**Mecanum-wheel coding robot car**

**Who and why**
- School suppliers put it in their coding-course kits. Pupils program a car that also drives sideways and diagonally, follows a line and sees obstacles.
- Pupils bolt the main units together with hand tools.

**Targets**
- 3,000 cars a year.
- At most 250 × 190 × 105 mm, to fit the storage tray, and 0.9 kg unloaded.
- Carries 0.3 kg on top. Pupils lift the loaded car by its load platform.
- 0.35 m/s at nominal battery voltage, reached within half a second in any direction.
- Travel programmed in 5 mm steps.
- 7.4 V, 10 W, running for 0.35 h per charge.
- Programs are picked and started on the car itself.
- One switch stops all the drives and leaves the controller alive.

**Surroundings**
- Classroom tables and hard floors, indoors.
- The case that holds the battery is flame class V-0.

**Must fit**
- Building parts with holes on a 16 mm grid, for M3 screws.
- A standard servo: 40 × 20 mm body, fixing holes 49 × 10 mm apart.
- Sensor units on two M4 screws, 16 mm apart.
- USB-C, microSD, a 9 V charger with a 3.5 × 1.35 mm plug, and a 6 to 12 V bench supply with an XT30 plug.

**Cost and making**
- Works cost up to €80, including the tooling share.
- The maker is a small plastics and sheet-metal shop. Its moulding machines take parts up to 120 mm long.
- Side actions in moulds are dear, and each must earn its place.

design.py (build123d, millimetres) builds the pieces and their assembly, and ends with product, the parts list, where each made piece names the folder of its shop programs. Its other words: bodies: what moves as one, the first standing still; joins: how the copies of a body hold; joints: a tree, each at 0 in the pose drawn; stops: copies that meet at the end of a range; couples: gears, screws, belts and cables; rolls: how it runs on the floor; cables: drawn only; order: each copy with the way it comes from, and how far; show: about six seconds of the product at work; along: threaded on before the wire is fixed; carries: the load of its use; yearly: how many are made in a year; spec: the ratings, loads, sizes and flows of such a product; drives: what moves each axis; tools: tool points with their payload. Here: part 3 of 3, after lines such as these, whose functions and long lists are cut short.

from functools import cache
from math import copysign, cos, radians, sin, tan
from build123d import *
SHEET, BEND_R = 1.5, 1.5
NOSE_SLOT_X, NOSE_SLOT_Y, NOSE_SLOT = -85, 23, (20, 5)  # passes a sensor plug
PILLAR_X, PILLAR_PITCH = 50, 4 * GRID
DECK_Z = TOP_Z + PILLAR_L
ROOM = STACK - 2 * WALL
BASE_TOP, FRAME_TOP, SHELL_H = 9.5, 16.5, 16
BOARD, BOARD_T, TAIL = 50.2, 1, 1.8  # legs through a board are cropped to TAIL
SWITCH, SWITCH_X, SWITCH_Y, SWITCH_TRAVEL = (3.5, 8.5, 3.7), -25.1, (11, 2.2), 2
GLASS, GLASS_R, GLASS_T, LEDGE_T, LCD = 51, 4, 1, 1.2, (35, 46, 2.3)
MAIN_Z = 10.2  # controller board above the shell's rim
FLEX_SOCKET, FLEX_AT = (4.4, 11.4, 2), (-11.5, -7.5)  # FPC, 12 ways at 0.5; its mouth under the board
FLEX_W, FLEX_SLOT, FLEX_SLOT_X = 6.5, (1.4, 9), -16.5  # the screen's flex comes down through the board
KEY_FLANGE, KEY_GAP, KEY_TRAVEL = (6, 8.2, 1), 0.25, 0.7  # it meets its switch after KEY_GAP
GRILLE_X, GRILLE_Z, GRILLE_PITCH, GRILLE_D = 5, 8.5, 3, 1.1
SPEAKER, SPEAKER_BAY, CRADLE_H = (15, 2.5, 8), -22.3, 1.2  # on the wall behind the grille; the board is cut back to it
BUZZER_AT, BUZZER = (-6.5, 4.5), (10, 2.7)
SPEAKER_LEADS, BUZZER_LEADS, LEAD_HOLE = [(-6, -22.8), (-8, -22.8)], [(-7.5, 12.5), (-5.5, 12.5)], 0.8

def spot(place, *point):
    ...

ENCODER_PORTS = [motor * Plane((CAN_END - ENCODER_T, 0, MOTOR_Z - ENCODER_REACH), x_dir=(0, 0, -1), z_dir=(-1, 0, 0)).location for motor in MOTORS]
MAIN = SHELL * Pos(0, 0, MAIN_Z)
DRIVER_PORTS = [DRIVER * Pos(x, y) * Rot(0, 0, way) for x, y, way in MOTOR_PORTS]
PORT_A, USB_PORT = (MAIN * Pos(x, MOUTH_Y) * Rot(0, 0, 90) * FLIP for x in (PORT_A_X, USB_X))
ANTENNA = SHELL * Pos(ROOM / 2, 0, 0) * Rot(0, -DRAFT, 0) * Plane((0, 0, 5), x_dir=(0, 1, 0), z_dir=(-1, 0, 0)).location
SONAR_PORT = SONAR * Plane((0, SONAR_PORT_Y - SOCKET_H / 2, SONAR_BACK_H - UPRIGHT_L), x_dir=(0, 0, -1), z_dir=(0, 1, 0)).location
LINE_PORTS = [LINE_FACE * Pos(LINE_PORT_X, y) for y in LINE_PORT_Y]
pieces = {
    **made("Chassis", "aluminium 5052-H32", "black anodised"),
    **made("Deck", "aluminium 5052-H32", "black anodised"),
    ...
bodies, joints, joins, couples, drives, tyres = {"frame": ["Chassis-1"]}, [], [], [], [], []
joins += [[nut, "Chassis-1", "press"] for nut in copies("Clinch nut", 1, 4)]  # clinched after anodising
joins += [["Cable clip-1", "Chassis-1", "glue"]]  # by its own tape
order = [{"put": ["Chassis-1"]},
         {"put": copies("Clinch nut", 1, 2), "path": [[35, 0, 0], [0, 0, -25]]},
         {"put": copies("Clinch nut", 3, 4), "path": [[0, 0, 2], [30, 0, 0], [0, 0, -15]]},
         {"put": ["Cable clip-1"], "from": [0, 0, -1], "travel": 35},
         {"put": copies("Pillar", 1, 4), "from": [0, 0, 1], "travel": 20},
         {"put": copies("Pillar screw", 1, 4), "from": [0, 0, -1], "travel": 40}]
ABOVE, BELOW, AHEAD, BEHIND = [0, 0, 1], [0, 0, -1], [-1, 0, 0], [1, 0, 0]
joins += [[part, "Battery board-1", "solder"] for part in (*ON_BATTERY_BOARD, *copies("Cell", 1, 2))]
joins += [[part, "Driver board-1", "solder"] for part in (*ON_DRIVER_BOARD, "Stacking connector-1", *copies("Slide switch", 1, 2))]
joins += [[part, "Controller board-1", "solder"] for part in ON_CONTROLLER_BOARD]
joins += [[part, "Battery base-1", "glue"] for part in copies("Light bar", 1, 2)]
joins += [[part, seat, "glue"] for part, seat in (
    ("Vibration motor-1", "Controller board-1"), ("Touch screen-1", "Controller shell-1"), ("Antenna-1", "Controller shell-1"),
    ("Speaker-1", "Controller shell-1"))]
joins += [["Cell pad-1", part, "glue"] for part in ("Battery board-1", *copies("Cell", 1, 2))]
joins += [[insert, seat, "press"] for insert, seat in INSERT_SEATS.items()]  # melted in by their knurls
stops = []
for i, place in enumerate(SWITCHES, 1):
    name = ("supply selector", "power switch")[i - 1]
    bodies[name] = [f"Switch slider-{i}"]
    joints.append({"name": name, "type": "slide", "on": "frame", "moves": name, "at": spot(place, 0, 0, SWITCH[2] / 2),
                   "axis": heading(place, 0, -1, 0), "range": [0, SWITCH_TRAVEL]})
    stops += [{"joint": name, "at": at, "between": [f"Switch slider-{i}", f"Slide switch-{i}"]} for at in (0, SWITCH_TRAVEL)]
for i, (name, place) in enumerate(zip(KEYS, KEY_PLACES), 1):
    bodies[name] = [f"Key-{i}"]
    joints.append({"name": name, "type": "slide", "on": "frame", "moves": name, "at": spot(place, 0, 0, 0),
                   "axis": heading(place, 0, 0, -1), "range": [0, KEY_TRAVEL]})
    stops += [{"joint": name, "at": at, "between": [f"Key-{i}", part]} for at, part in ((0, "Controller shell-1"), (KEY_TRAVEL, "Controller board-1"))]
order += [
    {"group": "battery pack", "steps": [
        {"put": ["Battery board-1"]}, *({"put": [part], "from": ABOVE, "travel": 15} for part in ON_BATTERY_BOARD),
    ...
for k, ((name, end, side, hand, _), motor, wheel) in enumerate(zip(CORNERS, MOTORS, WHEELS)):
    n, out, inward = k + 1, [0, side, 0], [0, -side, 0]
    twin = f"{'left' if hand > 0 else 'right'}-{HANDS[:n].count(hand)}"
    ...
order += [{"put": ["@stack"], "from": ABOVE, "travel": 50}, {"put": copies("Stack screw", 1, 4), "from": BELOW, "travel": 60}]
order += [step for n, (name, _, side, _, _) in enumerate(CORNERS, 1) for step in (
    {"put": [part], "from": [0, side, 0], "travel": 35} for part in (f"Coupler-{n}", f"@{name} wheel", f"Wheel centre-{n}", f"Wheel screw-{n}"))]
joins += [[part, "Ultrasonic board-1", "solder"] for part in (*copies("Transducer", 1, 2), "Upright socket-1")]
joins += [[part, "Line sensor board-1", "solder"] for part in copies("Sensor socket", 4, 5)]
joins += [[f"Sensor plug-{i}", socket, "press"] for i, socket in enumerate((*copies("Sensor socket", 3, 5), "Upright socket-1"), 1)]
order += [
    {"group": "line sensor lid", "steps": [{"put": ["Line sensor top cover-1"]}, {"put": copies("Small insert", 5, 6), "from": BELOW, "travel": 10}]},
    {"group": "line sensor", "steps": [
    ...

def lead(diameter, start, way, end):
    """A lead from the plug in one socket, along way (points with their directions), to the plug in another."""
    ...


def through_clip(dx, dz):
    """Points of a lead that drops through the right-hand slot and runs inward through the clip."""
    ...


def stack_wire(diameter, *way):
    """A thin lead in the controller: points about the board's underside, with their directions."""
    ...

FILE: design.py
# Rails
#   BAT  7.4 V, 5 A, of which 4.3 at most are drawn: two 0.5 Ah, 10 C cells with protection switch (7.5 A), balancer and a
#        5 A resettable fuse; five bus pins. A 9 V adapter plugs into the base's jack; the charger there gives 0.3 A up to
#        8.4 V, and only between 0 and 45 C. Board and cells unscrew, and are changed, as one pack.
#   VM   6 to 12 V, 3 A, of which 2.9 at most are drawn: BAT or the XT30 socket, each through a pair of MOSFETs, then a 3 A
#        resettable fuse. The selector and the power switch carry only the gates' current; the power switch stops all four
#        drives, and USB has no way to them.
#   5V   2 A (1.5 A from BAT): step-down converter in the base, started by the controller's power key, or USB through a
#        diode; feeds controller, light bars and both sensors.
#   3V3  on the driver from VM, for its logic and the encoders; on controller and line sensor from 5V. A standby
#        regulator keeps the controller's clock and its power key alive.
# Loads
#   Motors, 0.7 A stalled: one DRV8231 (4.5 to 33 V, 3.7 A) each, which limits the current to 0.7 A at any supply and when
#        reversing; cores 1 and 6 of its lead. Braking is by the bridge. The driver's program caps the mean voltage at 7.4,
#        and cuts a motor whose encoder stands still for a second, or all four when the controller falls silent.
#   Encoders: 3V3, ground and channels A and B on cores 2 to 5 of the same lead, to the driver's inputs.
#   Line sensor: 5V and I2C from port A. Ultrasonic head: the same bus, looped through the line sensor.
# The chassis has no grommets: its holes are deburred, and the clip keeps the long leads off the encoders' magnets.
# Every lead is pin to pin; on each four-pin socket pin 1 is ground and pin 2 is 5V.
cables = [
    lead(3, DRIVER_PORTS[0], [((-6.5, -7, 48), (0, 0.25, -1)), ((-7.5, -5, 41), (-0.2, 0, -1))], ENCODER_PORTS[0]),
    lead(3, DRIVER_PORTS[1], [((-6.5, 7, 48), (0, -0.25, -1)), ((-7.5, 5, 41), (-0.2, 0, -1))], ENCODER_PORTS[1]),
    lead(3, DRIVER_PORTS[2], [((-27, 39, 60.7), (1, 0, 0)), ((-14, 36, 61), (1, -0.3, 0)), *through_clip(-1.6, -0.6),
                              ((3, 1, 36), (0.6, -1, -0.5))], ENCODER_PORTS[2]),
    lead(3, DRIVER_PORTS[3], [((-41, 42.5, 60.7), (1, 0, 0)), ((-12, 38, 63), (1, -0.3, 0)), *through_clip(1.6, -0.6),
                              ((-1, 2, 32), (0, -0.5, -1)), ((6.5, 1, 23), (1, 0.6, -0.1))], ENCODER_PORTS[3]),
    lead(2.4, PORT_A, [((-50, 38, 66.5), (1, 0, -0.2)), ((-16, 31, 64), (1, -0.05, -0.2)), *through_clip(0, 1.7),  # under the USB plug
                       ((-12, 0, 37), (-1, -0.3, -0.5)), ((-58, 5.5, 16), (-1, 0, -0.3))], LINE_PORTS[0]),
    lead(2.4, LINE_PORTS[1], [((-63, -3, 24), (0, 0.4, 1)), ((-74, 10, 34), (-1, 0.7, 0.3)), ((NOSE_SLOT_X, 19, 46), (-0.1, 0, 1)),
                              ((-84, 10, 55), (0, -1, 0))], SONAR_PORT),
    {"d": 0.8, "finish": "black rubber", "through": [  # from the radio module's U.FL socket to the antenna
        ["frame", spot(MAIN, 17, 6, -3.5), [1, 0, -0.3]], ["frame", spot(ANTENNA, -6, 0, 0.3), [1, 0, 0]]]},
    stack_wire(0.2, ((LCD[0] / 2 - 1, FLEX_AT[1], SHELL_H - GLASS_T - LCD[2] - MAIN_Z - 0.1), AHEAD),  # the screen's flex
               ((FLEX_SLOT_X + 1.5, FLEX_AT[1], BOARD_T + 0.8), AHEAD), ((FLEX_SLOT_X, FLEX_AT[1], BOARD_T / 2), BELOW),
               ((FLEX_SLOT_X + 1.5, FLEX_AT[1], -FLEX_SOCKET[2] / 2), BEHIND), ((FLEX_AT[0] + 2, FLEX_AT[1], -FLEX_SOCKET[2] / 2), BEHIND)),
    *(stack_wire(0.5, ((GRILLE_X - SPEAKER[0] / 2, 0.75 * SPEAKER[1] - ROOM / 2, -1.5 - 1.5 * i), AHEAD), ((x, y, 0), ABOVE))
      for i, (x, y) in enumerate(SPEAKER_LEADS, 1)),
    *(stack_wire(0.5, ((x, BUZZER_AT[1] + BUZZER[0] / 2 - 0.1, -2), (0, 1, 0)), ((x, y, 0), ABOVE)) for x, y in BUZZER_LEADS),
]

product = {
    "name": "Mecanum-wheel coding robot car",
    "yearly": 3000,
    "pieces": pieces, "bodies": bodies, "joins": joins, "joints": joints, "couples": couples, "drives": drives, "stops": stops,
    "rolls": {"along": AHEAD, "wheels": tyres},  # it also runs sideways and diagonally, and spins on the spot
    "tools": [{"on": "Deck-1", "at": [PILLAR_X, 0, DECK_Z + SHEET], "payload_kg": 0.3}],
    "carries": [{"on": ["Deck-1"], "newtons": 3}],
    "cables": cables,
    "order": order,
    "show": [{"move": {"power key": KEY_GAP}, "seconds": 0.25}, {"move": {"power key": 0}, "seconds": 0.25},
             {"light": True, "seconds": 0.5}, {"move": {"power switch": SWITCH_TRAVEL}, "seconds": 0.5},
             {"move": {"roll": 250}, "seconds": 2}, {"move": {"roll": 0}, "seconds": 1.5}],
    "spec": {"size": [221, 169, 92], "volts": 7.4, "watts": 10, "run_hours": 0.35,
             "grams": 700},
}
